**Kick-off: 750 W servo motor with leads**

Our customer sells servo drives to builders of packaging and assembly machines, and needs an AC servo motor to sell with its 200 V drive. We make 20,000 a year.

**Ratings**
- 750 W: 2.39 N m continuous at 3,000 rpm; 7.1 N m for 3 s; 4,500 rpm briefly.
- The drive gives three-phase 200 V, 4.4 A continuous and 13.9 A for 3 s.
- Continuous duty in 40 °C air, on a 250 mm square aluminium plate, with the winding within class B.
- Smooth turning at crawl speed.
- Shaft load 392 N radial, 5 mm from the tip, together with 147 N axial. Bearing fatigue life 20,000 h at rated speed.

**Fit**
- 80 mm square flange; pilot 70 h7, 3 mm high; four M6 screws on a 90 mm circle, put in from behind.
- Shaft 16 h6, 40 mm long from the mounting face, with a 5 × 5 × 30 key.
- At most 160 mm long behind the mounting face. Only the lead outlets, all on one side, may leave the 80 mm square, and they stay within 60 mm of the axis.
- At most 3.8 kg with leads.

**Feedback and leads**
- 2,000 lines a turn on A and B, with an index, from a 5 V supply. The drive has three RS-422 pairs: it reads the pole signals for 0.3 s after power-up, then A, B and index.
- Two flying leads, at least 250 mm long with their couplers: male M23, six pins for power and seventeen for signals. A damaged lead must be replaceable.
- IP55, except at the shaft passage, which the machine closes.

**Our shop**
We are a motor maker. We wind coils on open mandrels and have no needle winder. Final assembly is by hand, without selected shims.

## Design

**What the shaft asks for**

The rated point fits together: 2.39 N m × 314 rad/s is 750 W. The shaft load settles the bearings. It acts 35 mm in front of the mounting face. I put the front bearing's centre 11 mm behind the face and the rear one's 102 mm behind it, a span of 91 mm. The rear reaction is then 392 × 46 / 91 = 198 N, and the front bearing carries 590 N.

With 147 N pulling outward and a 60 N preload, the front bearing's equivalent load is about 730 N. A 6204, rated at 12.7 kN, gives (12,700/730)³ million turns, or about 29,000 h at 3,000 rpm. A 6203, at about 9.6 kN, comes to roughly 12,600 h by the same sum, so the 6204 it is. At the rear a 6202, rated at 7.65 kN, carries about 245 N and lasts over 150,000 h.

The shaft is C45. At the inner end of the keyway I count only the 13 mm circle that the keyway leaves: 392 N × 27.5 mm gives 50 MPa. The keyway's notch about doubles that, to 100 MPa of rotating bending, where C45 endures some 250 MPa.

The front bearing locates the shaft both ways. A shoulder and a circlip hold its inner ring; a step in the flange and a screwed cap hold its outer ring. The cap's skirt stops 0.25 mm short of the recess floor, so the cap always clamps the ring, and no shim is needed. The rear bearing slides in a bore 0.02 mm over size, pushed by a wave washer, so the shaft can grow when warm.

**Torque inside an 80 mm square**

The M6 screws go in from behind, so each corner of the body needs a channel for heads and keys. That limits the stator to 74 mm. The frame's thinnest wall, between bore and tie-bolt hole, is then 1.6 mm away from the end chamfers; a 76 mm stator would leave 0.6 mm.

The rotor is 35 mm across and the stack 58.1 mm long. Rated torque asks for a shear of 2.39 / (2π × 0.0175² × 0.0581) = 21 kPa in the gap, and peak torque for 64 kPa. That calls for neodymium magnets. Sixteen of them sit in two rows of eight poles on sintered steel cores. Each weighs 6.2 g and pulls outward with about 21 N at 4,500 rpm, which puts only 4 MPa on an aramid wrap that bears hundreds. The running gap is 0.5 mm.

Twelve slots and eight poles cog 24 times a turn, every 15°. I set the two rows 7.5° apart, so that their main cogging cancels. A core turned end for end gives the second row, so one part serves both.

Winding is the hard part without a needle winder. Twelve loose teeth would be easy to wind, but the bore would then depend on twelve joints. I split the core the other way: a one-piece star of teeth, joined at the bore by 0.4 mm bridges, and a separate yoke ring. Finished coils slide on from outside, then the yoke is pressed over them. The bridges saturate, so they short only a little flux. At 4,500 rpm the field runs at 300 Hz, and I use 0.35 mm electrical steel.

Each coil has 44 turns of 0.85 mm wire over polyester film and PBT end pieces, and four in series make a phase. I estimate 0.57 N m per ampere, to be tested. Rated torque then takes 4.2 A. At 4,500 rpm the unloaded voltage between lines is 0.57 × 471 / √3 = 155 V, or about 170 V with cold magnets, which leaves the 200 V drive some room. At 1.08 ohm a phase when hot, copper loses 3 × 4.2² × 1.08 = 57 W. Epoxy potting helps carry that heat to the core and the frame.

**Three shells and four bolts**

A die-cast housing in one piece would save a joint. But 1° of draft over 90 mm takes 1.6 mm a side, as much as the thinnest wall. I use an extruded 6063 frame, sawn to 90 mm and bored, between two A380 castings. Extrusion gives the corner channels and the bolt holes for nothing, and at 20,000 a year the casting dies are justified. Four M4 × 100 bolts run from the rear bracket through the frame into the flange.

The stator is shrunk into the warm frame, 0.01 to 0.13 mm tight when cold. Aluminium grows more than steel, so a hot frame can let go. The potting therefore fills two pockets in the bore, to hold the stator there. At 7.1 N m their flanks press on it with about 32 MPa, so the hot resin's strength has to be worked out before release.

**Reading 2,000 lines behind a floating bearing**

On a 16 mm track radius one line pitch is 0.05 mm. If the disc sat on the shaft and the detector on the rear bracket, the bearing's 0.02 mm of play alone would shift the reading by 0.4 of a pitch. A closed encoder behind a flexible coupling avoids that, but a 15 mm coupling would use all the length in hand and put a spring between shaft and disc.

I give the encoder a hollow shaft, centred on a ground stub of the motor's shaft, clocked by two flats and screwed fast. Its housing rides on two 6800 bearings, and a stamped spring tether stops it turning while giving way to run-out. Slots in the tether let it be set to the rotor's poles. The photo chip reads the glass disc across 0.9 mm, inside its 0.5 to 1.5 mm range. The main board is to send the pole tracks first, then A, B and index; its line driver and switch-over aren't in the model yet.

**Getting two leads out dry**

Each lead is a finished harness with its own seal and a hexagonal ferrule. The ferrule sits in a matching pocket under a moulded outlet and takes pull, push and twist. The power plug passes a slot in the rear bracket, which the seal then stops; the encoder plug passes one in the cover. The earth core is screwed to a bare pad under the cover, so the cover comes off to change either lead. A loop in the encoder wires allows that.

The spigots' O-rings, the cover gasket and the power outlet's flat seal are squeezed by 20 %, the encoder outlet's by 16 %.

**Order of assembly**

Coils go on the star, then the yoke and the connection board; the frame is shrunk on and the winding potted. Flange and bracket are bolted up. The rotor, balanced by drilling its two brass end rings, enters from the front with both bearings on it, and the cap closes it in. The power lead follows, then the encoder, gasket, cover, hot-surface sign and encoder outlet.

**Check against the brief**

- 2.39 N m at 3,000 rpm: 4.2 A by estimate, under 4.4 A; to be tested.
- 7.1 N m: 13.9 × 0.57 is 7.9 N m before saturation, and I estimate 7.1 N m after it. There is no margin: saturation has to be worked out before release, and a shortfall takes a longer stack; to be tested.
- 4,500 rpm on 200 V: an estimated 155 to 170 V unloaded; to be tested under load.
- Class B: I estimate 105 to 115 °C in the winding, against 130 °C; to be tested on the plate in 40 °C air.
- Smooth at crawl speed: to be tested.
- Shaft loads and 20,000 h: met, about 29,000 h at the front bearing. Grease life when hot is to be tested.
- Flange, pilot, screws and key: met as given. The shaft is 40 mm long, but 20 mm thick for the 3 mm next to the mounting face; the buyer has to be asked whether that suits.
- Length: met, 145 of 160 mm. Outlets: met, 54.3 of 60 mm from the axis at most, on one side.
- Mass: 3.4 kg specified with leads, under the 3.8 kg limit; to be weighed.
- Encoder signals and supply: the disc has the 2,000 lines, index and pole tracks; the main board still needs its line driver and switch-over, and then the boards are to be tested.
- Leads: met, a little over 300 mm each with coupler against 250 mm, M23 with six and seventeen pins, both replaceable.
- IP55: every joint outside the pilot is sealed; to be tested.
- Mandrel winding and no shims: met.

Two more weak spots remain. I estimate the frame at up to 98 °C, and the encoder's plug is rated at 105 °C, so that margin is thin; a plug and socket for 125 °C must take their place. And the shaft passes the cap with a 0.4 mm gap and no seal, so until the machine closes it the front bearing has only its own seals.

A frame at 98 °C also burns a hand that touches it. A hot-surface sign, 40 mm wide, therefore sticks on the back of the encoder cover; on the frame's flats even its 0.1 mm would leave the 80 mm square. A guard round the motor would leave it too, so the guard against touch would have to be the machine's. The buyer must still be asked for it; mounting instructions that call for it are still to be written. A guard holds back some air, so the temperatures of the winding and the encoder's plug have to be tested with one in place.

design.py (build123d, millimetres) builds the pieces and their assembly, and ends with product, the parts list, where each made piece names the folder of its shop programs. Its other words: bodies: what moves as one, the first standing still; joins: how the copies of a body hold; joints: a tree, each at 0 in the pose drawn; flexible: thin and springy; cables: drawn only; order: each copy with the way it comes from, and how far; show: about six seconds of the product at work; yearly: how many are made in a year; spec: the ratings, loads, sizes and flows of such a product; drives: what moves each axis; tools: tool points with their payload; tolerances: datums, sizes and fits that matter, by piece. Part 1 of 3:

FILE: design.py
"""AC servo motor: 750 W, 200 V, 3000 rpm, 80 mm flange, with a 2000-line encoder and two flying leads.

Pieces on the motor's axis have z along it, pointing rearward, and x toward the lead outlets.
Sizes that end in _AT are measured rearward from the mounting face.
"""

import functools
import math

from build123d import *


# Body
SQUARE = 80
BODY_L = 145
FRAME_AT = 14
BRACKET_AT = 104
COVER_AT = 112
CHANNEL = 26  # from the middle planes to the walls of the corner channels
CHANNEL_R = 6
EDGE_R = 2
STOCK = 0.5  # left on the castings' turned faces
LEAD_IN = 0.5
EAR = (35, 21)  # tie bolts and cover screws lie in the ears beside the channels
TIE_ANGLE = math.degrees(math.atan2(EAR[1], EAR[0]))
EAR_R = math.hypot(*EAR)
TIE_L = 100
TIE_HOLE = 4.5
TIE_THREAD = 9  # blind threads run three pitches past the longest screw
TIE_NOTCH = 4.2
M3_HOLE = 3.4
M2_HOLE = 2.2
BOND_PLAY = 0.02  # in bonded round seats
PITCH = {2: 0.4, 3: 0.5, 4: 0.7}

FLANGE_T = 8
FLANGE_R = 6
FLANGE_DRAFT = 1.5
PILOT_D = 70
PILOT_H = 3
MOUNT_CIRCLE = 90
MOUNT_HOLE = 7
RECESS_D = 65.5
FRONT_HUB_D = 54
FRONT_HUB_AT = 20
FRONT_SHOULDER_D = 41
FRONT_WEB_AT = 9
FLANGE_CORE, FLANGE_CORE_DEPTH = (36.4, 14.4), 11  # cored holes beside the ears
SPIGOT_L = 5
SPIGOT_WALL = 3.2
SPIGOT_PLAY = 0.05
ORING_CORD = 1.5
GROOVE_DEPTH = 1.2
GROOVE_W = 2
GROOVE_FROM = 1.3

# Bearing cap: the shaft passage has no seal of its own, and lies outside the IP55 rating
CAP_T = 2.5
CAP_D = 65.2
CAP_HOLE = 20.8
CAP_CIRCLE = 57
CAP_THREAD = 7.5
CAP_SCREW_L = 10
CAP_SKIRT, CAP_SKIRT_PLAY = 2, 0.4  # stiffens the rim under the screws, and reaches over the outer ring
CAP_NIP = 0.25  # the skirt stays this clear of the recess's floor, so that the cap clamps the outer ring
DOME_FOOT_D = 51
DOME_TOP_D = 44
DOME_H = 4
DOME_DISH_D = 39
DOME_DISH = 0.6

# Bearings: bore, outside, width, outside of the inner ring
FRONT_BEARING = (20, 47, 14, 28.6)  # 6204 2RS C3
REAR_BEARING = (15, 35, 11, 21.4)  # 6202 2RS C3
ENCODER_BEARING = (10, 19, 5, 12.9)  # 6800 ZZ
FRONT_BEARING_AT = 4
REAR_BEARING_AT = 96.5
BEARING_GRIP = 0.005  # the middle of k5
FRONT_K5, REAR_K5 = (0.002, 0.011), (0.001, 0.009)  # limits of the seats over the bearings' bores
WAVE_ID, WAVE_T, WAVE_GAP = 29, 0.4, 1.7  # 3.8 high when free, it gives 60 N
WAVE_SPLIT, WAVE_CLING = 6, 0.04  # degrees; being split, it springs out against its bore and stays there
WAVE_PRESS = 0.2  # both wave washers are drawn this far into their bearings

# Frame
FRAME_L = BRACKET_AT - FRAME_AT
FRAME_BORE = 74
FRAME_FRONT_BORE = 73
FRAME_RAW_BORE = 72  # as extruded
LOCK_D, LOCK_W, LOCK_DEPTH = 20, 3, 1  # the potting fills two pockets, which hold the stator when the hot frame lets go
LOCK_AT, LOCK_ANGLE = 88.5, 18

# Rear bracket
BRACKET_T = COVER_AT - BRACKET_AT
BRACKET_DRAFT = 2
BRACKET_FLOOR = REAR_BEARING_AT + REAR_BEARING[2] + WAVE_GAP - BRACKET_AT
REAR_HUB_D = 42
REAR_HUB_L = 6
REAR_SLIDE = 0.02  # the rear bearing floats
BRACKET_HOLE = 20
COVER_PILOT_D, COVER_PILOT_H, COVER_PILOT_WALL = 68.8, 3.5, 2.4  # a ring that centres the gasket and the cover
BRACKET_CROWN = BRACKET_T + COVER_PILOT_H
FOOT_CIRCLE, FOOT_PAD_D = 58, 7.4
FOOT_ANGLES = (79, 101, 270)  # uneven, so that the encoder goes on one way only
EARTH_ANGLE, EARTH_TURN = 54, -42  # the earth pad is faced and left bare
WINDOW_R, WINDOW_ANGLES = (22, 31.4), (-27, 40)  # takes the power socket, and lets the earth core up to its pad
LEAD_SLOT = (5, 18)  # passes the power plug and the earth tag
LEAD_SLOT_Z = 4
LEAD_SLOT_DEPTH = 11
GROMMET_L, GROMMET_SQUEEZE = 5, 0.4  # the power seal stops the slot and keeps the plug in

# Encoder cover
COVER_L = BODY_L - COVER_AT
GASKET_T, GASKET_W = 1.5, 3
GASKET_SEAT_D, GASKET_SEAT = 76.2, 1.2  # the cover's rim stands on the bracket
COVER_INSET = 0.4
COVER_DRAFT = 1
COVER_WALL = 2.5
COVER_ROOM_D = 71.4
COVER_NOTCH = 8
COVER_NOTCH_FROM = (31.5, 16)
COVER_SCREW_L = 30
COVER_SLOT = (8, 13)  # passes the encoder plug
SIGN_R, SIGN_CORNER, SIGN_T = 24.8, 2, 0.1  # 40 wide over its round corners; on the cover's back it stays inside the square

# Lead outlets: both stand on the motor, which sets their seals' squeeze
OUTLET_SEAT = 7.5  # from the motor's face to the screws' heads
OUTLET_THREAD = 6.5
SEAL_T, SEAL_GAP = 2, 1.6
SEAL_W = LEAD_SLOT[1] + GROMMET_SQUEEZE + 0.4
POWER_CAP_L, POWER_CAP_W, POWER_CAP_H, POWER_CAP_EAVES = 26, 31, 12.5, 8.5
POWER_CAP_WALL = 1.6
POWER_CAP_AT = 111.8
POWER_CAP_SCREW, POWER_SCREWS = 3.8, 25
POWER_ROOM_W = 15  # for the bend of the cores
POWER_LEAD_D = 6.5
POWER_LEAD_Z = 6
POWER_BUSH_D, POWER_BUSH_L, POWER_BUSH_SQUEEZE = 9.8, 5, 0.6
POWER_BUSH_X = POWER_CAP_L - POWER_CAP_WALL - POWER_BUSH_L
ENCODER_LEAD_D = 5.5
ENCODER_OUTLET_D, ENCODER_OUTLET_H, ENCODER_OUTLET_Z = 15, 11, 8
ENCODER_OUTLET_W, ENCODER_SCREWS = 29, 22
ENCODER_BUSH, ENCODER_BUSH_H, ENCODER_GLAND_H = (11, 15), 5, 4.2
JACKET_IN = 4  # the encoder lead keeps its jacket, and its seal, right through the cover's wall
FERRULE_T, FERRULE_L, FERRULE_PLAY = 0.75, 4, 0.1  # crimped to a hexagon on each lead, against pull, push and twist
POWER_FERRULE_X = POWER_BUSH_X - FERRULE_L

# Power plug and socket: three ways, in line with the earth core
POWER_PITCH = 4
POWER_WAYS = [(k - 1.5) * POWER_PITCH for k in range(4)]  # U, V, W and earth
POWER_SOCKET_X, POWER_SOCKET, POWER_MOUTH = 22.6, (7, 13.6, 6.2), 5
INNER_PLUG = (10, 11.6, 4.2)

# Stator: a star of twelve teeth, pressed into a yoke ring after the finished coils are pushed on from outside.
# Each coil is wound and baked on a mandrel, over its two liners and two end pieces: 44 turns in layers, with room for 50.
# Four coils in series, phases in star: 0.8 ohm a phase cold, 0.57 N m an ampere when hot.
SLOTS = 12
SHEET_T = 0.35
SHEETS = 166
STACK_L = SHEETS * SHEET_T
STACK_AT = 28
STACK_SHRINK = 0.08  # the frame goes on warm
YOKE_LIMITS = (-0.055, 0.035)  # on its outside diameter, so that it grips in every frame
STATOR_BORE = 36
TOOTH_W = 5.5
TOOTH_FROM, TOOTH_TO = 19, 32.6
STAR_D, STAR_GRIP, STAR_PLAY = 67.2, 0.02, 0.04  # the teeth's tips bear in notches of the yoke
BRIDGE_T, BRIDGE_L = 0.4, 3.2  # thin enough to saturate, they hold the star together
WELD_NOTCH_D, WELD_NOTCH = 1.6, 0.5
LINER_T, LINER_PROUD, LINER_PLAY = 0.25, 1, 0.03  # creased film of oriented polyester, class B
SADDLE_H, SADDLE_R, SADDLE_PLAY = 2, 1, 0.1
CHEEK_H, CHEEK_T, CHEEK_DRAFT = 4, 0.9, 0.5
RIM_H, RIM_T, RIM_W = 5, 2.4, 11.4  # the bar that carries a coil's two pins
STANDOFF_H, STANDOFF_W = 8, 4
COIL_FROM, COIL_TO = TOOTH_FROM + LINER_PLAY + LINER_T, TOOTH_TO - LINER_T - 0.3  # the yoke slides on clear of the liners
COIL_CORE, COIL_BUILD = TOOTH_W + 2 * (LINER_PLAY + LINER_T), 4.2
COIL_GAP = 0.25  # between neighbouring coils, filled by the potting
TURNS, WIRE_D = 44, 0.85
POTTING_H, POTTING_BORE = 7.2, 36.1
PIN_CIRCLE, PIN_D, PIN_L, PIN_DEPTH = 66.8, 1.2, 8.5, 3
PIN_PLAY = 0.1  # the pins are set in with epoxy
PIN_ANGLE = 90 / SLOTS
BOARD_T = 1.6
STAR_BOARD = (70, 45)
PIN_HOLE = 1.4
PHASE_PAD_X = 24.3

# Rotor: 8 poles in two rows, skewed against cogging
POLES = 8
SKEW = 7.5
CORE_L = 29
CORE_D, CORE_FLAT = 30.8, 13.75
CORE_BORE = 20
CORE_KEY = (3, 3, 28)  # one for each core; it fills the keyway, which keeps the rotor in balance
CORE_KEY_DEPTH = 1.8
MAGNET_W, MAGNET_T, MAGNET_EDGE, MAGNET_L = 10, 3.5, 1.4, 28.8
WRAP_T = 0.25  # leaves a running gap of 0.5
BALANCE_D, BALANCE_T, BALANCE_GRIP = 30, 4, 0.04  # a brass ring shrunk on at each end, to be drilled on the balancing machine
BALANCE_LIMITS = (-0.015, 0.005)  # on its bore, so that it stays tight on the hot rotor
CORE_SEAT_AT, CORE_SEAT_END = STACK_AT - BALANCE_T, STACK_AT + 2 * CORE_L + BALANCE_T

# Shaft: 16 h6 with a DIN 6885 key
SHAFT_D = 16
SHAFT_OUT = 40
SHAFT_FILLET = 1
SHOULDER_D = 25
NECK_D = 19
STUB_D, STUB_L, STUB_PLAY, STUB_THREAD = 6, 9, 0.01, 7  # centres the encoder's shaft
RELIEF_W, RELIEF = 1.5, 0.2
KEY = (5, 5, 30)
KEY_DEPTH, KEY_GRIP = 3, 0.03  # keyway P9
KEY_ANGLE = 45
SHAFT_CLIP = (19, 1.2, 2.6, 4, 2)  # DIN 471 for 20: groove, thickness, back, lug, plier hole
TONGUE_W, TONGUE_H, TONGUE_PLAY = 7, 2, 0.04  # two flats that clock the encoder's shaft
TONGUE_AT = REAR_BEARING_AT + REAR_BEARING[2] + 1
STUB_AT = TONGUE_AT + TONGUE_H
STUB_END = STUB_AT + STUB_L

# Encoder: its hollow shaft is screwed fast to the motor's, and a leaf spring keeps its housing from turning. Heights count from the rear bracket's back
HOUSING_D = 51
DECK_Z, DECK_T = 12, 3
HOUSING_HUB_D, HOUSING_HUB_FROM, HOUSING_HUB_TO = 23.4, 1, 15
HOUSING_LIP_D, HOUSING_LIP_Z = 16.6, 14
PRELOAD_OD, PRELOAD_ID, PRELOAD_T, PRELOAD_GAP = 18.6, 15.3, 0.25, 1  # a wave washer parts the outer rings; 1.9 high when free, it gives 25 N
SPACER_D, SPACER_BORE = 18.9, 15.5
UPPER_BEARING_Z, LOWER_BEARING_Z = HOUSING_LIP_Z - ENCODER_BEARING[2], HOUSING_HUB_FROM
SPACER_Z = LOWER_BEARING_Z + ENCODER_BEARING[2] + PRELOAD_GAP
TETHER_T, TETHER_R, TETHER_W = 0.3, 22, 1.2  # stiff against turning, soft to run-out and end float
TETHER_RING, TETHER_LUG = (26, 34), 4  # a ring that floats between two crossed pairs of straight leaves
LEAF_R, LEAF_BACK, LEAF_ANGLES = 19.2, 3, (-45, 50)  # one pair runs to the housing, the other to the bracket
TETHER_ANGLES = (-8, 8, 172, 193)  # uneven, so that it goes on one way only
TETHER_EYE, TETHER_EAR, TETHER_THREAD = 4.8, 6.6, 6.2
TETHER_TOP = COVER_PILOT_H + TETHER_T
FOOT_SWING = 3.5
ENCODER_CLIP = (9.5, 1, 1.3, 1.5)  # SW 10, without lugs, so that it bears on the inner ring alone: groove, thickness, width, gap
ENCODER_TIP_Z = TONGUE_AT + 0.3 - COVER_AT
DISC_Z, DISC_D, DISC_BORE, DISC_T = 16.5, 36, 8, 1
DISC_SEAT_D, DISC_STEP_D = 15, 12.4
ENCODER_TOP_Z = DISC_Z + DISC_T + 1
HUB_SCREW_L, HUB_SCREW_WAY = 16, 6.5  # it goes in through the main board
TRACK_R = 16
DETECTOR_Z, DETECTOR_T = 13, 1
PHOTO_CHIP = (3.9, 4.9, 1.6)  # SO-8; its phased array needs no reticle, and reads across 0.5 to 1.5
DETECTOR_R, DETECTOR_FROM, DETECTOR_W = 23.4, 11.9, 31
DETECTOR_SCREW_R, DETECTOR_ANGLES = 20.4, (143, 217)  # outside the disc, so that the board is set while the disc turns
RING_D, RING_H, RING_T = 50, 12, 1.2
RING_CIRCLE, RING_ANGLES = 43.6, (60, 120, 240, 300)
LED_SEAT_H = 4
MAIN_Z = DECK_Z + RING_H
STACKER, STACKER_PITCH, STACKER_HOLE = (-19.9, 5.9), 1.27, 0.65
STACKER_SOCKET, STACKER_PIN, STACKER_ENTRY = (3, 5.5, 4.4), 0.4, 3
LED_PITCH, LED_HOLE = 2.54, 0.9
SOCKET_Y, SOCKET, SOCKET_PITCH = 12, (4.2, 11.75, 3.4), 1.25  # Molex PicoBlade, 8 ways
PLUG_GRIP = 0.04  # the plugs' friction lock
LOOP_R = 29.6  # the encoder's wires run round it in a loop, which lets the cover come off

PLUG_L, PLUG_BODY_L, PLUG_NUT_L = 53, 37, 23
PLUG_D, PLUG_FLATS = 26, 23.6
PLUG_THREAD, PLUG_MOUTH, PLUG_DEPTH = 23, 20, 11  # M23 x 1
POWER_PLUG = ((110, 4.5), -72)  # rear end, heading
ENCODER_PLUG = ((74.5, 36.5), -98)
TIE_SPOT, TIE_HEADING, TIE_ROLL = (13.5, 101, 18.5), -22, 70
TIE_W, TIE_T, TIE_HEAD = 3.6, 1.2, (6.4, 6.2, 4.6)
CORE_WIRE_D, SIGNAL_WIRE_D, LAY_R = 1.8, 0.8, 1.35  # the cores lie on that radius in their jackets
JACKET_END, CONTACT_FROM, CONTACT_L = 12, 26.5, 24.5  # inside the couplers

LOW = (Align.CENTER, Align.CENTER, Align.MIN)
HIGH = (Align.CENTER, Align.CENTER, Align.MAX)
FLIP = Rot(180, 0, 0)


def slope(degrees):
    return math.tan(math.radians(degrees))


def polar(radius, degrees):
    return radius * math.cos(math.radians(degrees)), radius * math.sin(math.radians(degrees))


def around(radius, count, first=0):
    return [polar(radius, first + 360 * k / count) for k in range(count)]


TIE_BOLTS = around(EAR_R, 4, TIE_ANGLE)
COVER_SCREWS = around(EAR_R, 4, -TIE_ANGLE)
FLANGE_CORES = [spot for hand in (-1, 1) for spot in around(math.hypot(*FLANGE_CORE), 4, hand * math.degrees(math.atan2(*FLANGE_CORE[::-1])))]
MOUNT_HOLES = around(MOUNT_CIRCLE / 2, 4, 45)
CAP_SCREWS = around(CAP_CIRCLE / 2, 3)
FOOT_SCREWS = [polar(FOOT_CIRCLE / 2, angle) for angle in FOOT_ANGLES]
TETHER_SCREWS = [polar(TETHER_R, angle) for angle in TETHER_ANGLES]
DETECTOR_SCREWS = [polar(DETECTOR_SCREW_R, angle) for angle in DETECTOR_ANGLES]
RING_SCREWS = [polar(RING_CIRCLE / 2, angle) for angle in RING_ANGLES]
EARTH_SCREW = polar(FOOT_CIRCLE / 2, EARTH_ANGLE)
COIL_PINS = around(PIN_CIRCLE / 2, 2 * SLOTS, -PIN_ANGLE)
PHASE_PADS = [(PHASE_PAD_X, y) for y in POWER_WAYS[:3]]
CORE_KEYS_AT = [STACK_AT + (k + 0.5) * CORE_L for k in range(2)]
OUTLET_HOLES = [(0, side * ENCODER_SCREWS / 2) for side in (1, -1)]
POWER_HOLES = [(POWER_CAP_SCREW, side * POWER_SCREWS / 2) for side in (1, -1)]
LOCK_CENTRES = around((FRAME_BORE - LOCK_D) / 2 + LOCK_DEPTH, 2, LOCK_ANGLE)
FRONT_SEAT_AT = FRONT_BEARING_AT + FRONT_BEARING[2]
RECESS_AT = FRONT_BEARING_AT + CAP_SKIRT + CAP_NIP
STACKER_PINS = [(STACKER[0] + (i - 0.5) * STACKER_PITCH, STACKER[1] + (1.5 - j) * STACKER_PITCH) for j in range(4) for i in range(2)]
LED_PINS = [(-TRACK_R + side * LED_PITCH / 2, 0) for side in (-1, 1)]
POWER_SCREW_Z = POWER_CAP_AT - POWER_CAP_SCREW - BRACKET_AT
POWER_SLOT_X = POWER_CAP_AT - BRACKET_AT - LEAD_SLOT_Z
GROMMET_HOLES = [(POWER_SLOT_X, y) for y in POWER_WAYS]
ENCODER_SEAT = Pos(SQUARE / 2 - COVER_INSET - (ENCODER_OUTLET_Z + STOCK) * slope(COVER_DRAFT), 0, ENCODER_OUTLET_Z) * Rot(0, 90 - COVER_DRAFT, 0)


def turned(*points):
    """A half section of (radius, z) points, to revolve about z."""
    with BuildSketch(Plane.XZ, mode=Mode.PRIVATE) as section:
        with BuildLine():
            Polyline(*points, close=True)
        make_face()
    return section.sketch


def drafted(sketch, height, angle, start=0.0):
    """The sketch raised from z = start, its walls leaning in by the draft angle."""
    with BuildPart(mode=Mode.PRIVATE) as prism:
        extrude(Pos(0, 0, start) * sketch, height, dir=(0, 0, 1))
        draft(prism.faces().filter_by(Plane.XY, reverse=True), Plane.XY.offset(start), angle)
    return prism.part


def body_outline(inset=0.0, edge=EDGE_R):
    """The body's section: four flats, and a channel at each corner."""
    half, wall = SQUARE / 2 - inset, CHANNEL - inset
    with BuildSketch(mode=Mode.PRIVATE) as outline:
        Rectangle(2 * half, 2 * wall)
        Rectangle(2 * wall, 2 * half)
        fillet(outline.vertices().sort_by_distance((0, 0, 0))[:4], CHANNEL_R + inset)
        fillet(outline.vertices().sort_by_distance((0, 0, 0))[-8:], edge)
    return outline.sketch


def ear_notch(x, y, radius, hand):
    """Takes the corner off one ear, from x and y outward; hand says which ear."""
    with BuildSketch(mode=Mode.PRIVATE) as notch:
        with Locations((x + 10, hand * (y + 10))):
            RectangleRounded(20, 20, radius)
    return notch.sketch


def sector(inner, outer, first, last, corner):
    """A stretch of a ring between two angles, with round corners."""
    with BuildSketch(mode=Mode.PRIVATE) as stretch:
        Circle(outer)
        Circle(inner, mode=Mode.SUBTRACT)
        Polygon((0, 0), polar(2 * outer, first), polar(2 * outer, last), align=None, mode=Mode.INTERSECT)
        fillet(stretch.vertices().filter_by(lambda v: abs(v.Y) > 1e-6), corner)
    return stretch.sketch


def oblong(size, more=0.0):
    """A slot of (wide, long) that lies along y, grown by more."""
    with BuildSketch(mode=Mode.PRIVATE) as slot:
        SlotOverall(size[1] + more, size[0] + more, rotation=90)
    return slot.sketch


def flat_ring(bore, outside, thickness):
    with BuildPart() as ring:
        Cylinder(outside / 2, thickness, align=LOW)
        Hole(bore / 2)
    return ring.part


def drill_depth(size, thread):
    return round(thread + 1.6 * PITCH[size], 1)


@functools.cache
def tapped_hole(size, thread):
    """A blind tapped hole from z = 0 down: countersink, thread, tap drill and its point."""
    core, deep = (size - PITCH[size]) / 2, drill_depth(size, thread)
    with BuildPart(mode=Mode.PRIVATE) as hole:
        revolve(turned((0, 0), (size / 2 + 0.2, 0), (size / 2, -0.2), (size / 2, -thread), (core, -thread), (core, -deep), (0, -deep - core * slope(20))), Axis.Z)
    return hole.part


def spigot_outline(bore, face, way):
    """A spigot for that bore with its O-ring groove and lead-in, from the joint face outward."""
    r, floor = (bore - SPIGOT_PLAY) / 2, bore / 2 - GROOVE_DEPTH
    steps = [(r, 0), (r, GROOVE_FROM), (floor, GROOVE_FROM), (floor, GROOVE_FROM + GROOVE_W), (r, GROOVE_FROM + GROOVE_W), (r, SPIGOT_L - LEAD_IN), (r - 2 * LEAD_IN, SPIGOT_L + LEAD_IN)]
    return [(radius, face + way * z) for radius, z in steps]


# ---------------------------------------------------------------- housing


@functools.cache
def front_flange_casting():
    seat, bottom = RECESS_AT - STOCK, FRONT_SEAT_AT - STOCK
    spigot, tip = FRAME_FRONT_BORE / 2, FRAME_AT + SPIGOT_L
    with BuildPart() as casting:
        with BuildSketch(Plane.XY.offset(-STOCK)):
            RectangleRounded(SQUARE, SQUARE, FLANGE_R)
        extrude(amount=FLANGE_T + STOCK, taper=FLANGE_DRAFT)
        add(drafted(body_outline(), FRAME_AT + 2 * STOCK, FLANGE_DRAFT, -STOCK))
        revolve(turned((0, -PILOT_H - STOCK), (PILOT_D / 2 + 0.3, -PILOT_H - STOCK), (PILOT_D / 2 + STOCK, -STOCK), (spigot + 0.6, FRAME_AT), (spigot + 0.35, tip), (0, tip)), Axis.Z)
        with BuildSketch(mode=Mode.PRIVATE) as pocket:  # leaves the bearing hub and three screw ribs
            Circle(spigot - SPIGOT_WALL)
            Circle(FRONT_HUB_D / 2, mode=Mode.SUBTRACT)
            with PolarLocations(CAP_CIRCLE / 2, 3):
                Rectangle(14, 6, mode=Mode.SUBTRACT)
            fillet(pocket.vertices(), 2)
        with BuildPart(mode=Mode.PRIVATE) as pockets:
            add([drafted(sector, tip - FRONT_WEB_AT, 3) for sector in pocket.faces()])
            fillet(pockets.edges().group_by(Axis.Z)[-1], 0.8)
        with Locations(Pos(0, 0, tip) * Rot(180, 0, 0)):
            add(pockets.part, mode=Mode.SUBTRACT)
        with Locations((0, 0, tip)):
            Cone(FRONT_HUB_D / 2, FRONT_HUB_D / 2 - 0.2, FRONT_HUB_AT - tip, align=LOW)
        revolve(turned((0, -PILOT_H - STOCK), (RECESS_D / 2 - 0.25, -PILOT_H - STOCK), (RECESS_D / 2 - 0.75, seat), (FRONT_BEARING[1] / 2 - 0.25, seat), (FRONT_BEARING[1] / 2 - 0.85, bottom),
                       (FRONT_SHOULDER_D / 2 - 0.25, bottom), (FRONT_SHOULDER_D / 2 - STOCK, FRONT_HUB_AT), (0, FRONT_HUB_AT)), Axis.Z, mode=Mode.SUBTRACT)
        with Locations(*[(x, y, -STOCK) for x, y in MOUNT_HOLES]):
            Cone(MOUNT_HOLE / 2 - 0.25, MOUNT_HOLE / 2 - 0.75, FLANGE_T + STOCK, align=LOW, mode=Mode.SUBTRACT)
        with Locations(*[(x, y, FRAME_AT + STOCK) for x, y in COVER_SCREWS]):  # cores out the idle ears
            Cone(2, 2.6, FLANGE_CORE_DEPTH, align=HIGH, mode=Mode.SUBTRACT)
        with Locations(*[(x, y, FRAME_AT + STOCK) for x, y in FLANGE_CORES]):
            Cone(1.3, 1.75, FLANGE_CORE_DEPTH, align=HIGH, mode=Mode.SUBTRACT)
        with Locations(*[(x, y, FRAME_AT + STOCK) for x, y in TIE_BOLTS]):
            Cone(1.1, 1.5, FLANGE_CORE_DEPTH, align=HIGH, mode=Mode.SUBTRACT)
    return casting.part


FLANGE_PILOT = [(SQUARE, 0), (PILOT_D / 2, 0), (PILOT_D / 2, LEAD_IN - PILOT_H), (PILOT_D / 2 - LEAD_IN, -PILOT_H)]
FLANGE_BORE = [(RECESS_D / 2 + 0.3, -PILOT_H), (RECESS_D / 2, 0.3 - PILOT_H), (RECESS_D / 2, RECESS_AT), (FRONT_BEARING[1] / 2 + LEAD_IN, RECESS_AT),
               (FRONT_BEARING[1] / 2, RECESS_AT + LEAD_IN), (FRONT_BEARING[1] / 2, FRONT_SEAT_AT),
               (FRONT_SHOULDER_D / 2, FRONT_SEAT_AT), (FRONT_SHOULDER_D / 2, FRONT_HUB_AT + 1)]


def make_front_flange():
    with BuildPart() as flange:
        add(front_flange_casting())
        revolve(turned(*FLANGE_PILOT, *FLANGE_BORE, (FRONT_HUB_D / 2, FRONT_HUB_AT + 1), *spigot_outline(FRAME_FRONT_BORE, FRAME_AT, 1)[::-1], (SQUARE, FRAME_AT)), Axis.Z, mode=Mode.INTERSECT)
        with Locations(*MOUNT_HOLES):
            Cylinder(MOUNT_HOLE / 2, FLANGE_T, align=LOW, mode=Mode.SUBTRACT)
        with Locations(*[(x, y, FRAME_AT) for x, y in TIE_BOLTS]):
            add(tapped_hole(4, TIE_THREAD), mode=Mode.SUBTRACT)
        with Locations(*[Pos(x, y, RECESS_AT) * Rot(180, 0, 0) for x, y in CAP_SCREWS]):
            add(tapped_hole(3, CAP_THREAD), mode=Mode.SUBTRACT)
    return flange.part


CAP_SEAT_R = (FRONT_BEARING[1] + CAP_SKIRT_PLAY) / 2
CAP_BORE = [(CAP_SEAT_R + LEAD_IN + STOCK, CAP_SKIRT + STOCK), (CAP_SEAT_R, CAP_SKIRT - LEAD_IN), (CAP_SEAT_R, 0), (FRONT_SHOULDER_D / 2 - 1, 0)]


@functools.cache
def bearing_cap_casting():
    top, back, room = -CAP_T - DOME_H, CAP_SKIRT + STOCK, FRONT_SHOULDER_D / 2
    with BuildPart() as casting:
        with BuildSketch(Plane.XZ) as section:
            with BuildLine():
                Polyline((CAP_D / 2, back), (CAP_D / 2 - 0.2, -CAP_T), (DOME_FOOT_D / 2, -CAP_T), (DOME_TOP_D / 2 + 1, top), (DOME_DISH_D / 2 + DOME_DISH, top), (DOME_DISH_D / 2, top + DOME_DISH),
                         (CAP_HOLE / 2 - STOCK, top + DOME_DISH), (CAP_HOLE / 2 - 0.3, top + DOME_DISH + CAP_T), (room - 0.5, top + DOME_DISH + CAP_T), (room, STOCK),
                         (CAP_SEAT_R - STOCK, STOCK), (CAP_SEAT_R - 0.25, back), close=True)
            make_face()
            fillet(section.vertices().group_by(Axis.Y)[0].sort_by(Axis.X)[-1], 3)
            fillet(section.vertices().sort_by_distance((DOME_FOOT_D / 2, -CAP_T, 0))[0], 0.6)
            fillet(section.vertices().sort_by_distance((room - 0.5, top + DOME_DISH + CAP_T, 0))[0], 1.5)
            fillet(section.vertices().sort_by_distance((CAP_SEAT_R - STOCK, STOCK, 0))[0], 0.8)
        revolve(axis=Axis.Z)
        with Locations(*[(x, y, -CAP_T) for x, y in CAP_SCREWS]):
            Cone(M3_HOLE / 2, M3_HOLE / 2 + 0.4, CAP_T + back, align=LOW, mode=Mode.SUBTRACT)
    return casting.part


def make_bearing_cap():
    with BuildPart() as cap:
        add(bearing_cap_casting())
        split(bisect_by=Plane.XY.offset(CAP_SKIRT), keep=Keep.BOTTOM)
        revolve(turned((0, CAP_BORE[0][1]), *CAP_BORE, (0, 0)), Axis.Z, mode=Mode.SUBTRACT)  # bored and faced to clamp the outer ring
        Hole(CAP_HOLE / 2)
    return cap.part


def frame_section():
    with BuildSketch(mode=Mode.PRIVATE) as section:
        add(body_outline())
        Circle(FRAME_RAW_BORE / 2, mode=Mode.SUBTRACT)
        with Locations(*TIE_BOLTS, *COVER_SCREWS):  # a void in each ear keeps the walls even
            Circle(TIE_HOLE / 2, mode=Mode.SUBTRACT)
    return section.sketch


FRAME_BORES = [(FRAME_BORE / 2 + LEAD_IN, FRAME_L), (FRAME_BORE / 2, FRAME_L - 2 * LEAD_IN), (FRAME_BORE / 2, STACK_AT - FRAME_AT), (FRAME_FRONT_BORE / 2, STACK_AT - FRAME_AT),
               (FRAME_FRONT_BORE / 2, 2 * LEAD_IN), (FRAME_FRONT_BORE / 2 + LEAD_IN, 0)]


def make_frame():
    with BuildPart() as frame:
        extrude(frame_section(), FRAME_L, dir=(0, 0, 1))
        revolve(turned((0, FRAME_L), *FRAME_BORES, (0, 0)), Axis.Z, mode=Mode.SUBTRACT)
        with Locations(*[(x, y, LOCK_AT - FRAME_AT) for x, y in LOCK_CENTRES]):
            Cylinder(LOCK_D / 2, LOCK_W, align=LOW, mode=Mode.SUBTRACT)
    return frame.part


def bracket_window():
    return drafted(sector(*WINDOW_R, *WINDOW_ANGLES, 2), BRACKET_T - BRACKET_FLOOR + 1, 3, BRACKET_FLOOR - 1)


@functools.cache
def rear_bracket_casting():
    back, spigot, bore = BRACKET_T + STOCK, FRAME_BORE / 2, REAR_BEARING[1] / 2
    pilot, crown = COVER_PILOT_D / 2, BRACKET_CROWN + STOCK
    with BuildPart() as casting:
        add(drafted(body_outline(), back + STOCK, BRACKET_DRAFT, -STOCK))
        with BuildSketch(Plane.XY.offset(-STOCK)):  # pad for the power cap
            with Locations((SQUARE / 2 - 1, 0)):
                Rectangle(3.2, POWER_CAP_W + 1.5)
        extrude(amount=back + STOCK, taper=BRACKET_DRAFT)
        revolve(turned((0, -SPIGOT_L), (spigot + 0.3, -SPIGOT_L), (spigot + 0.55, -STOCK), (pilot + STOCK, back), (pilot + 0.3, crown), (0, crown)), Axis.Z)
        with BuildSketch(Plane.XZ) as pocket:  # leaves the bearing hub
            Polygon((REAR_HUB_D / 2, -SPIGOT_L), (spigot - SPIGOT_WALL, -SPIGOT_L), (spigot - SPIGOT_WALL - 0.5, BRACKET_FLOOR), (REAR_HUB_D / 2 + 0.5, BRACKET_FLOOR), align=None)
            fillet(pocket.vertices().group_by(Axis.Y)[-1], 0.8)
        revolve(axis=Axis.Z, mode=Mode.SUBTRACT)
        with Locations((0, 0, -SPIGOT_L)):
            Cone(REAR_HUB_D / 2 - 0.2, REAR_HUB_D / 2, REAR_HUB_L - SPIGOT_L, align=HIGH)
        revolve(turned((0, -REAR_HUB_L), (bore - 0.25, -REAR_HUB_L), (bore - 0.8, BRACKET_FLOOR - STOCK), (BRACKET_HOLE / 2, BRACKET_FLOOR - STOCK), (BRACKET_HOLE / 2 - 0.3, BRACKET_T),
                       (pilot - COVER_PILOT_WALL - 0.4, BRACKET_T), (pilot - COVER_PILOT_WALL, crown), (0, crown)), Axis.Z, mode=Mode.SUBTRACT)
        with Locations(*[(x, y, BRACKET_T) for x, y in (*FOOT_SCREWS, EARTH_SCREW)]):  # pads for the encoder's tether and the earth tag
            Cone(FOOT_PAD_D / 2 + 0.3, FOOT_PAD_D / 2, crown - BRACKET_T, align=LOW)
        add(bracket_window(), mode=Mode.SUBTRACT)
        with BuildSketch(Plane.XY.offset(back)):  # seats for the tie bolts' heads
            with PolarLocations(0, 4):
                add(ear_notch(EAR[0] - 4.1, EAR[1] - 4.1, 4.1, 1))
        extrude(amount=-TIE_NOTCH - STOCK, taper=4, mode=Mode.SUBTRACT)
        with Locations(*[(x, y, -STOCK) for x, y in TIE_BOLTS]):
            Cone(TIE_HOLE / 2 + 0.3, TIE_HOLE / 2, back - TIE_NOTCH, align=LOW, mode=Mode.SUBTRACT)
    return casting.part


BRACKET_BORE = [((REAR_BEARING[1] + REAR_SLIDE) / 2 + 2 * LEAD_IN, -REAR_HUB_L - LEAD_IN), ((REAR_BEARING[1] + REAR_SLIDE) / 2, LEAD_IN - REAR_HUB_L),
                ((REAR_BEARING[1] + REAR_SLIDE) / 2, BRACKET_FLOOR), (BRACKET_HOLE / 2 - 1, BRACKET_FLOOR)]
BRACKET_BACK = [(COVER_PILOT_D / 2 - LEAD_IN, BRACKET_CROWN), (COVER_PILOT_D / 2, BRACKET_CROWN - LEAD_IN), (COVER_PILOT_D / 2, BRACKET_T), (SQUARE, BRACKET_T)]


def make_rear_bracket():
    with BuildPart() as bracket:
        add(rear_bracket_casting())
        revolve(turned((SQUARE, 0), *spigot_outline(FRAME_BORE, 0, -1), (REAR_HUB_D / 2, -REAR_HUB_L - 1), *BRACKET_BORE, (BRACKET_HOLE / 2 - 1, BRACKET_CROWN), *BRACKET_BACK), Axis.Z, mode=Mode.INTERSECT)
        split(bisect_by=Plane.YZ.offset(SQUARE / 2), keep=Keep.BOTTOM)  # the pad is milled flush with the frame
        with Locations(*COVER_SCREWS, *FOOT_SCREWS, EARTH_SCREW):
            Cylinder(1.5, BRACKET_CROWN, align=LOW, mode=Mode.SUBTRACT)
        with BuildSketch(Plane.YZ.offset(SQUARE / 2)):
            with Locations((0, LEAD_SLOT_Z)):
                SlotOverall(LEAD_SLOT[1], LEAD_SLOT[0])
        extrude(amount=-LEAD_SLOT_DEPTH, mode=Mode.SUBTRACT)
        with Locations(*[Pos(SQUARE / 2, y, POWER_SCREW_Z) * Rot(0, 90, 0) for _, y in POWER_HOLES]):
            add(tapped_hole(3, OUTLET_THREAD), mode=Mode.SUBTRACT)
    return bracket.part


def cover_room(diameter):
    """The cover's opening, which stays inboard of the screws and the tie bolts' seats."""
    with BuildSketch(mode=Mode.PRIVATE) as room:
        Circle(diameter / 2)
        with Locations(*TIE_BOLTS, *COVER_SCREWS):
            Circle(6.8, mode=Mode.SUBTRACT)
        with Locations(*[(36.2, y + math.copysign(3, y)) for _, y in OUTLET_HOLES]):  # pads for the outlet's screws
            RectangleRounded(10.4, 10.4, 2.2, mode=Mode.SUBTRACT)
        fillet(room.vertices().filter_by(lambda v: abs(math.hypot(v.X, v.Y) - diameter / 2) < 0.01 and abs(v.Y) > 1), 1.6)
    return room.sketch


@functools.cache
def encoder_cover_casting():
    with BuildPart() as casting:
        add(drafted(body_outline(COVER_INSET, 1.6), COVER_L + STOCK, COVER_DRAFT, -STOCK))
        fillet(casting.faces().sort_by(Axis.Z)[-1].edges(), 0.8)
        add(drafted(cover_room(COVER_ROOM_D), COVER_L - COVER_WALL + STOCK, 1.8, -STOCK), mode=Mode.SUBTRACT)
        with Locations((0, 0, -STOCK)):
            Cone(GASKET_SEAT_D / 2 - 0.6, GASKET_SEAT_D / 2 - 0.8, GASKET_SEAT, align=LOW, mode=Mode.SUBTRACT)
        with BuildSketch(Plane.XY.offset(COVER_L)):
            with PolarLocations(0, 4):
                add(ear_notch(*COVER_NOTCH_FROM, 3.5, -1))
        extrude(amount=-COVER_NOTCH, taper=2, mode=Mode.SUBTRACT)
        with Locations(*[(x, y, -STOCK) for x, y in COVER_SCREWS]):
            Cone(2.4, M3_HOLE / 2, COVER_L - COVER_NOTCH + STOCK, align=LOW, mode=Mode.SUBTRACT)
        with Locations(*[(x, y, -STOCK) for x, y in around(EAR_R - 0.5, 4, TIE_ANGLE)]):  # cores out the idle ears, clear of the gasket
            Cone(3, 2.1, COVER_L - 5, align=LOW, mode=Mode.SUBTRACT)
    return casting.part


COVER_SEAT_R = (COVER_PILOT_D + SPIGOT_PLAY) / 2  # bored in the lobes and ribs; it finds the pilot before the rim reaches the gasket
COVER_BORE = [(GASKET_SEAT_D / 2, -STOCK), (GASKET_SEAT_D / 2, GASKET_SEAT), (COVER_SEAT_R + 0.3, GASKET_SEAT), (COVER_SEAT_R, GASKET_SEAT + 0.3), (COVER_SEAT_R, COVER_PILOT_H + 0.5), (COVER_SEAT_R - 3, COVER_PILOT_H + 0.5)]


def make_encoder_cover():
    with BuildPart() as cover:
        add(encoder_cover_casting())
        Cylinder(SQUARE, STOCK, align=HIGH, mode=Mode.SUBTRACT)
        revolve(turned((0, -STOCK), *COVER_BORE, (0, COVER_BORE[-1][1])), Axis.Z, mode=Mode.SUBTRACT)
        extrude(ENCODER_SEAT * oblong(COVER_SLOT), -6, mode=Mode.SUBTRACT)
        with Locations(ENCODER_SEAT), Locations(*OUTLET_HOLES):
            add(tapped_hole(3, OUTLET_THREAD), mode=Mode.SUBTRACT)
    return cover.part


def make_cover_gasket():
    return flat_ring(COVER_PILOT_D, COVER_PILOT_D + 2 * GASKET_W, GASKET_T)


def make_warning_sign():
    with BuildPart() as sign:  # without its print
        with BuildSketch() as triangle:
            Polygon(*around(SIGN_R, 3, -90), align=None)
            fillet(triangle.vertices(), SIGN_CORNER)
        extrude(amount=SIGN_T)
    return sign.part


# ---------------------------------------------------------------- lead outlets: z points away from the motor, x toward the flange


def lead_arch(diameter, start):
    """The arch round the power lead, standing on z = 0 at that x."""
    with BuildSketch(Plane.YZ.offset(start), mode=Mode.PRIVATE) as arch:
        with BuildLine():
            Polyline((-diameter / 2, POWER_LEAD_Z), (-diameter / 2 - 0.2, 0), (diameter / 2 + 0.2, 0), (diameter / 2, POWER_LEAD_Z))
            ThreePointArc((diameter / 2, POWER_LEAD_Z), (0, POWER_LEAD_Z + diameter / 2), (-diameter / 2, POWER_LEAD_Z))
        make_face()
    return arch.sketch


def power_cap_roof(drop):
    """All that lies under the cap's sloped roof, lowered by drop."""
    top, eaves, half = POWER_CAP_H - drop, POWER_CAP_EAVES - drop, POWER_CAP_W / 2
    with BuildPart(mode=Mode.PRIVATE) as roof:
        with BuildSketch(Plane.YZ):
            Polygon((-half, 0), (half, 0), (half, eaves), (5, top), (-5, top), (-half, eaves), align=None)
        extrude(amount=POWER_CAP_L)
        with BuildSketch(Plane.XZ):
            Polygon((0, eaves), (7, top), (0, top), align=None)
        extrude(amount=POWER_CAP_W, both=True, mode=Mode.SUBTRACT)
    return roof.part


@functools.cache
def power_cap_room():
    wall, flat = POWER_CAP_WALL, POWER_LEAD_D / 2 + FERRULE_T + FERRULE_PLAY / 2
    rib, corner = POWER_FERRULE_X - FERRULE_PLAY - wall, flat / math.cos(math.pi / 6)
    with BuildPart(mode=Mode.PRIVATE) as room:
        with BuildSketch(mode=Mode.PRIVATE) as pockets:  # the cores' room, and a pocket that cores out each side
            with Locations((2 * POWER_CAP_SCREW + 1, 0)):
                Rectangle(POWER_CAP_L - wall - 2 * POWER_CAP_SCREW - 1, POWER_CAP_W - 2 * wall, align=(Align.MIN, Align.CENTER))
            Rectangle(rib + wall, POWER_ROOM_W + 2 * wall, align=(Align.MIN, Align.CENTER), mode=Mode.SUBTRACT)
            Rectangle(POWER_CAP_L, POWER_BUSH_D + 2 * wall, align=(Align.MIN, Align.CENTER), mode=Mode.SUBTRACT)
            with Locations((wall, 0)):
                Rectangle(rib - wall, POWER_ROOM_W, align=(Align.MIN, Align.CENTER))
            fillet(pockets.vertices(), 0.8)
        add([drafted(pocket, POWER_CAP_H, 1.5) for pocket in pockets.faces()])
        add(power_cap_roof(wall), mode=Mode.INTERSECT)
        with BuildSketch(Plane.YZ.offset(rib + wall)):  # holds the ferrule by its flats; the rib behind it takes a push
            Polygon((-flat - 0.1, 0), (flat + 0.1, 0), (flat, POWER_LEAD_Z + corner / 2), (0, POWER_LEAD_Z + corner), (-flat, POWER_LEAD_Z + corner / 2), align=None)
        extrude(amount=FERRULE_L + FERRULE_PLAY)
        extrude(lead_arch(POWER_BUSH_D - POWER_BUSH_SQUEEZE, POWER_BUSH_X), POWER_BUSH_L, dir=(1, 0, 0))
        extrude(lead_arch(POWER_LEAD_D + 0.3, rib - 1), POWER_CAP_L, dir=(1, 0, 0))  # the lip keeps bush and ferrule in
        with Locations(*[(x, y, -SEAL_GAP) for x, y in POWER_HOLES]):
            Cone(M3_HOLE / 2 + 0.15, M3_HOLE / 2, OUTLET_SEAT, align=LOW)
    return room.part


def make_power_cap():
    with BuildPart() as cap:
        with BuildSketch() as plan:
            RectangleRounded(POWER_CAP_L, POWER_CAP_W, 2, align=(Align.MIN, Align.CENTER))
        extrude(amount=POWER_CAP_H, taper=1.5)
        add(power_cap_roof(0), mode=Mode.INTERSECT)
        with BuildSketch():  # the screws clamp these to the bracket
            add(plan.sketch)
            Rectangle(2 * POWER_CAP_SCREW, POWER_CAP_W, align=(Align.MIN, Align.CENTER), mode=Mode.INTERSECT)
            Rectangle(POWER_CAP_L, SEAL_W + 0.3, mode=Mode.SUBTRACT)
        extrude(amount=SEAL_GAP, dir=(0, 0, -1))
        with BuildSketch(Plane.XY.offset(POWER_CAP_H)):  # screw seats
            with Locations(*[(x - 3, y + math.copysign(3, y)) for x, y in POWER_HOLES]):
                RectangleRounded(12.4, 12.4, 3.2)
        extrude(amount=OUTLET_SEAT - SEAL_GAP - POWER_CAP_H, taper=2, mode=Mode.SUBTRACT)
        add(power_cap_room(), mode=Mode.SUBTRACT)
    return cap.part


def make_power_seal():
    with BuildPart() as seal:
        with BuildSketch():
            RectangleRounded(POWER_CAP_L, SEAL_W, 1, align=(Align.MIN, Align.CENTER))
        extrude(amount=-SEAL_T)
        with BuildSketch():
            with Locations((POWER_SLOT_X, 0)):
                add(oblong(LEAD_SLOT, GROMMET_SQUEEZE))
        extrude(amount=-SEAL_GAP - GROMMET_L)
        with Locations(*GROMMET_HOLES):
            Hole(CORE_WIRE_D / 2)
        extrude(lead_arch(POWER_BUSH_D, POWER_BUSH_X), POWER_BUSH_L, dir=(1, 0, 0))
        with Locations(Pos(POWER_BUSH_X, 0, POWER_LEAD_Z) * Rot(0, 90, 0)):
            Cylinder(POWER_LEAD_D / 2, POWER_BUSH_L, align=LOW, mode=Mode.SUBTRACT)
    return seal.part


def hexagon(lead, play=0.0):
    """The outline of that lead's ferrule."""
    with BuildSketch(mode=Mode.PRIVATE) as outline:
        RegularPolygon(lead / 2 + FERRULE_T + play / 2, 6, major_radius=False)
    return outline.sketch


@functools.cache
def encoder_outlet_room():
    hole = ENCODER_LEAD_D / 2 + 0.1
    with BuildPart(mode=Mode.PRIVATE) as room:
        add(drafted(oblong(ENCODER_BUSH, 0.8), ENCODER_GLAND_H, 1.5))
        add(drafted(hexagon(ENCODER_LEAD_D, 2 * FERRULE_PLAY), FERRULE_L, 0.7, ENCODER_GLAND_H))
        Cone(hole + 0.2, hole, ENCODER_OUTLET_H, align=LOW)
        with Locations(*OUTLET_HOLES):
            Cone(M3_HOLE / 2 + 0.15, M3_HOLE / 2, OUTLET_SEAT, align=LOW)
    return room.part


def make_encoder_outlet():
    with BuildPart() as outlet:
        Cone(ENCODER_OUTLET_D / 2 - 0.1, ENCODER_OUTLET_D / 2 - 0.4, ENCODER_OUTLET_H, align=LOW)
        fillet(outlet.edges().sort_by(Axis.Z)[-1], 0.8)
        add(drafted(oblong(ENCODER_BUSH, ENCODER_OUTLET_D - ENCODER_BUSH[0]), ENCODER_GLAND_H + 2, 1.5))
        add(drafted(oblong((ENCODER_OUTLET_W - ENCODER_SCREWS, ENCODER_OUTLET_W)), OUTLET_SEAT, 1.5))  # the screws' ears
        add(encoder_outlet_room(), mode=Mode.SUBTRACT)
    return outlet.part


def make_encoder_seal():
    with BuildPart() as seal:  # squeezed lengthwise, it seals on the cover and closes on the lead; its neck lines the cover's slot
        extrude(oblong(ENCODER_BUSH), ENCODER_BUSH_H)
        extrude(oblong(COVER_SLOT, GROMMET_SQUEEZE / 2), -JACKET_IN)
        Hole(ENCODER_LEAD_D / 2)
    return seal.part


def ferrule(lead):
    with BuildPart() as sleeve:
        extrude(hexagon(lead), FERRULE_L)
        Hole(lead / 2)
    return sleeve.part


def make_power_ferrule():
    return ferrule(POWER_LEAD_D)


def make_encoder_ferrule():
    return ferrule(ENCODER_LEAD_D)


def inner_plug_section(grip=0.0):
    """Across the power plug; two cut corners key it."""
    with BuildSketch(Plane.YZ, mode=Mode.PRIVATE) as section:
        Rectangle(INNER_PLUG[1], INNER_PLUG[2] + grip)
        chamfer(section.vertices().group_by(Axis.Y)[-1], 1.4)
        chamfer(section.vertices().group_by(Axis.Y)[0], 0.6)
    return section.sketch


def make_power_socket():
    long, wide, high = POWER_SOCKET
    foot = STACK_AT + STACK_L + STANDOFF_H + BOARD_T - BRACKET_AT - LEAD_SLOT_Z
    with BuildPart() as socket:  # the origin is the middle of its mouth's floor; without its contacts
        with Locations((POWER_MOUTH - long, 0, foot)):
            Box(long, wide, high / 2 - foot, align=(Align.MIN, Align.CENTER, Align.MIN))
        extrude(inner_plug_section(), POWER_MOUTH, dir=(1, 0, 0), mode=Mode.SUBTRACT)
        chamfer(socket.faces().sort_by(Axis.X)[-1].inner_wires()[0].edges(), 0.4)
        with Locations((PHASE_PAD_X - POWER_SOCKET_X - long + POWER_MOUTH, 0, foot)), GridLocations(1, POWER_PITCH, 1, 3):
            Cylinder(PIN_D / 2, BOARD_T + 0.5, align=HIGH)
    return socket.part


def make_power_plug():
    with BuildPart() as plug:
        extrude(inner_plug_section(PLUG_GRIP), INNER_PLUG[0], dir=(1, 0, 0))
    return plug.part


# ---------------------------------------------------------------- stator


def slot_outline():
    """The room between two teeth of the star, lying along x and open outward."""
    flank = [tuple(Vector(along, -TOOTH_W / 2).rotate(Axis.Z, 180 / SLOTS))[:2] for along in (TOOTH_FROM, STAR_D / 2 + 1.5)]
    shoe = ((TOOTH_FROM - BRIDGE_L / 2 * math.sin(math.pi / SLOTS)) / math.cos(math.pi / SLOTS), BRIDGE_L / 2)
    side = [(math.sqrt((STATOR_BORE / 2 + BRIDGE_T) ** 2 - BRIDGE_L**2 / 4), BRIDGE_L / 2), shoe, *flank]
    with BuildSketch(mode=Mode.PRIVATE) as slot:
        with BuildLine():
            Polyline(*[(x, -y) for x, y in side], *side[::-1])
            ThreePointArc(side[0], (STATOR_BORE / 2 + BRIDGE_T, 0), (side[0][0], -side[0][1]))
        make_face()
        fillet(slot.vertices().filter_by(lambda v: math.dist((v.X, abs(v.Y)), flank[0]) > 0.01), 0.2)
    return slot.sketch


def weld_notches(outside):
    """Centres of the six notches for a stack's seams."""
    return around(outside / 2 + WELD_NOTCH_D / 2 - WELD_NOTCH, SLOTS // 2, 360 / SLOTS)


def make_lamination():
    with BuildPart() as lamination:
        with BuildSketch():
            Circle((STAR_D + STAR_GRIP) / 2)
            Circle(STATOR_BORE / 2, mode=Mode.SUBTRACT)
            with PolarLocations(0, SLOTS, 180 / SLOTS):
                add(slot_outline(), mode=Mode.SUBTRACT)
            with Locations(*weld_notches(STAR_D)):
                Circle(WELD_NOTCH_D / 2, mode=Mode.SUBTRACT)
        extrude(amount=SHEET_T)
    return lamination.part


def yoke_opening():
    with BuildSketch(mode=Mode.PRIVATE) as opening:
        with PolarLocations(0, SLOTS // 2, angular_range=180):
            Rectangle(STAR_D + 1, TOOTH_W + STAR_PLAY)
        Circle(STAR_D / 2, mode=Mode.INTERSECT)
        RegularPolygon(TOOTH_TO, SLOTS, major_radius=False, rotation=180 / SLOTS)
    return opening.sketch

def make_yoke_lamination():
    with BuildPart() as lamination:
        with BuildSketch():
            Circle((FRAME_BORE + STACK_SHRINK) / 2)
            add(yoke_opening(), mode=Mode.SUBTRACT)
            with Locations(*weld_notches(FRAME_BORE)):
                Circle(WELD_NOTCH_D / 2, mode=Mode.SUBTRACT)
        extrude(amount=SHEET_T)
    return lamination.part


def coil_reach(along):
    """How far a coil or a liner may stand from the middle of its tooth."""
    return along * slope(180 / SLOTS) - COIL_GAP / 2


LINER_L = STACK_L + 2 * LINER_PROUD
LINER_LEGS = coil_reach(COIL_FROM - LINER_T), coil_reach(COIL_TO)


@functools.cache
def make_slot_liner():
    with BuildPart() as liner:  # a channel on one flank of a tooth, which runs out along x
        with BuildSketch():
            with BuildLine():
                rims = [FilletPolyline((COIL_FROM - out, LINER_LEGS[0]), (COIL_FROM - out, COIL_CORE / 2 - out), (COIL_TO + out, COIL_CORE / 2 - out), (COIL_TO + out, LINER_LEGS[1]),
                                       radius=LINER_T + out) for out in (0, LINER_T)]
                for end in (0, 1):
                    Line(rims[0] @ end, rims[1] @ end)
            make_face()
        extrude(amount=LINER_L / 2, both=True)
    return liner.part


def upright(first, last, wide, low, high):
    """A drafted wall of an end piece, between two places along the tooth."""
    with BuildSketch(mode=Mode.PRIVATE) as foot, Locations((first, 0)):
        Rectangle(last - first, wide, align=(Align.MIN, Align.CENTER))
    return drafted(foot.sketch, high - low, CHEEK_DRAFT, low)


@functools.cache
def make_coil_saddle():
    cheek = COIL_FROM - LINER_T - CHEEK_T
    with BuildPart() as saddle:  # z = 0 is the stack's end
        with BuildSketch(Plane.YZ.offset(cheek + CHEEK_T / 2)) as section:
            with Locations((0, SADDLE_PLAY)):
                Rectangle(COIL_CORE - 2 * LINER_T, SADDLE_H - SADDLE_PLAY, align=(Align.CENTER, Align.MIN))
            fillet(section.vertices().group_by(Axis.Y)[-1], SADDLE_R)
        extrude(amount=COIL_TO + LINER_T - cheek - CHEEK_T / 2)
        add(upright(cheek, cheek + CHEEK_T, 2 * coil_reach(cheek), SADDLE_PLAY, CHEEK_H))
    return saddle.part


@functools.cache
def make_end_insulator():
    with BuildPart() as insulator:  # the rear saddle, with a bar for the coil's pins and a stand-off for the board
        add(make_coil_saddle())
        add(upright(COIL_TO, COIL_TO + RIM_T, RIM_W, SADDLE_PLAY, RIM_H))
        add(upright(COIL_TO + 0.3, COIL_TO + RIM_T - 0.3, STANDOFF_W, RIM_H, STANDOFF_H))
        with Locations(*[(COIL_TO, side * (COIL_CORE / 2 - LINER_T + RIM_W / 2), 0) for side in (-1, 1)]):  # room for the liners' ends
            Box(2 * LINER_T, RIM_W, LINER_PROUD, align=LOW, mode=Mode.SUBTRACT)
        with Locations(*[(x, y, RIM_H) for x, y in COIL_PINS[:2]]):
            Hole((PIN_D + PIN_PLAY) / 2, PIN_DEPTH)
    return insulator.part


@functools.cache
def make_coil():
    long, tail = STACK_L + 2 * SADDLE_H, STACK_L / 2 + RIM_H + 0.5
    knee = (COIL_CORE / 2 + COIL_BUILD + COIL_GAP / 2) / slope(180 / SLOTS)
    with BuildPart() as coil:  # five layers of wire as one solid
        for along in (COIL_FROM, knee, COIL_TO):
            build = min(coil_reach(along) - COIL_CORE / 2, COIL_BUILD)
            with BuildSketch(Plane.YZ.offset(along)):
                RectangleRounded(COIL_CORE + 2 * build, long + 2 * build, SADDLE_R + build)
        loft(ruled=True)
        with BuildSketch(Plane.YZ):
            RectangleRounded(COIL_CORE, long, SADDLE_R)
        extrude(amount=TOOTH_TO, mode=Mode.SUBTRACT)
        add([make_slot_liner(), FLIP * make_slot_liner()], mode=Mode.SUBTRACT)
        for x, y in COIL_PINS[:2]:  # both tails are wrapped round their pins
            with Locations(Pos(x, y, tail) * Rot(0, 90, 0)):
                Cylinder(WIRE_D / 2, x - COIL_TO + 1.5, align=HIGH)
            with Locations((x, y, tail - 0.5)):
                Cylinder(PIN_D / 2 + WIRE_D, 2 * WIRE_D, align=LOW)
                Cylinder(PIN_D / 2, 2 * WIRE_D, align=LOW, mode=Mode.SUBTRACT)
    return coil.part


def make_coil_pin():
    with BuildPart() as pin:
        Cylinder(PIN_D / 2, PIN_L, align=LOW)
        chamfer(pin.edges().filter_by(GeomType.CIRCLE), 0.2)
    return pin.part


def make_potting():
    web, end = STATOR_BORE / 2 + BRIDGE_T + BOND_PLAY, Pos(0, 0, STACK_L / 2)
    with BuildPart() as potting:  # cast round a mandrel; it fills the slots, and is drawn there as a web between the coils
        Cylinder(FRAME_FRONT_BORE / 2 - BOND_PLAY, POTTING_H, align=HIGH)
        with Locations((0, 0, STACK_L)):
            Cylinder(FRAME_BORE / 2 - BOND_PLAY, POTTING_H, align=LOW)
        with Locations(*[(x, y, LOCK_AT - STACK_AT) for x, y in LOCK_CENTRES]):
            Cylinder(LOCK_D / 2, LOCK_W, align=LOW)
        with PolarLocations(web, SLOTS, 180 / SLOTS):
            Box(TOOTH_TO + 1 - web, COIL_GAP - 2 * BOND_PLAY, STACK_L, align=(Align.MIN, Align.CENTER, Align.MIN))
        Hole(POTTING_BORE / 2)
        with Locations((0, 0, STACK_L / 2)), PolarLocations(0, SLOTS):
            for part in (make_coil(), make_slot_liner(), FLIP * make_slot_liner(), end * make_end_insulator(), FLIP * end * make_coil_saddle()):
                add(part, mode=Mode.SUBTRACT)
        with Locations(*[(x, y, STACK_L) for x, y in COIL_PINS]):
            Cylinder(PIN_D / 2, STANDOFF_H, align=LOW, mode=Mode.SUBTRACT)
    return potting.solids().sort_by(SortBy.VOLUME)[-1]


def make_connection_board():
    with BuildPart() as board:
        with BuildSketch():
            Circle(STAR_BOARD[0] / 2)
            Circle(STAR_BOARD[1] / 2, mode=Mode.SUBTRACT)
            with Locations(*COIL_PINS, *PHASE_PADS):
                Circle(PIN_HOLE / 2, mode=Mode.SUBTRACT)
        extrude(amount=BOARD_T)
    return board.part


# ---------------------------------------------------------------- rotor


def shaft_outline():
    """(radius, z) from the tip to the encoder's stub; the mounting face is z = 0."""
    out, front, rear = SHAFT_D / 2, (FRONT_BEARING[0] + BEARING_GRIP) / 2, (REAR_BEARING[0] + BEARING_GRIP) / 2
    core, collar, stub = (CORE_BORE - BOND_PLAY) / 2, ENCODER_BEARING[0] / 2, (STUB_D - STUB_PLAY) / 2
    return [(out - LEAD_IN, -SHAFT_OUT), (out, LEAD_IN - SHAFT_OUT), (out, -PILOT_H), (front - LEAD_IN, -PILOT_H), (front, LEAD_IN - PILOT_H), (front, FRONT_SEAT_AT),
            (SHOULDER_D / 2, FRONT_SEAT_AT), (SHOULDER_D / 2, CORE_SEAT_AT), (core, CORE_SEAT_AT), (core, CORE_SEAT_END), (NECK_D / 2, CORE_SEAT_END + 2), (NECK_D / 2, REAR_BEARING_AT),
            (rear, REAR_BEARING_AT), (rear, TONGUE_AT - 1), (rear - LEAD_IN, TONGUE_AT), (collar, TONGUE_AT), (collar, STUB_AT), (stub, STUB_AT), (stub, STUB_END - 0.3), (stub - 0.3, STUB_END)]


# Circlip groove and grinding reliefs: floor diameter, from, width
SHAFT_GROOVES = [(SHAFT_CLIP[0], FRONT_BEARING_AT - SHAFT_CLIP[1] - 0.1, SHAFT_CLIP[1] + 0.1), (FRONT_BEARING[0] - 2 * RELIEF, FRONT_SEAT_AT - RELIEF_W, RELIEF_W),
                 (CORE_BORE - 2 * RELIEF, CORE_SEAT_AT, RELIEF_W), (REAR_BEARING[0] - 2 * RELIEF, REAR_BEARING_AT, RELIEF_W), (STUB_D - 2 * RELIEF, STUB_AT, RELIEF_W)]


def groove_section(floor, start, width):
    return turned((floor / 2, start), (floor / 2 + 2, start), (floor / 2 + 2, start + width), (floor / 2, start + width))
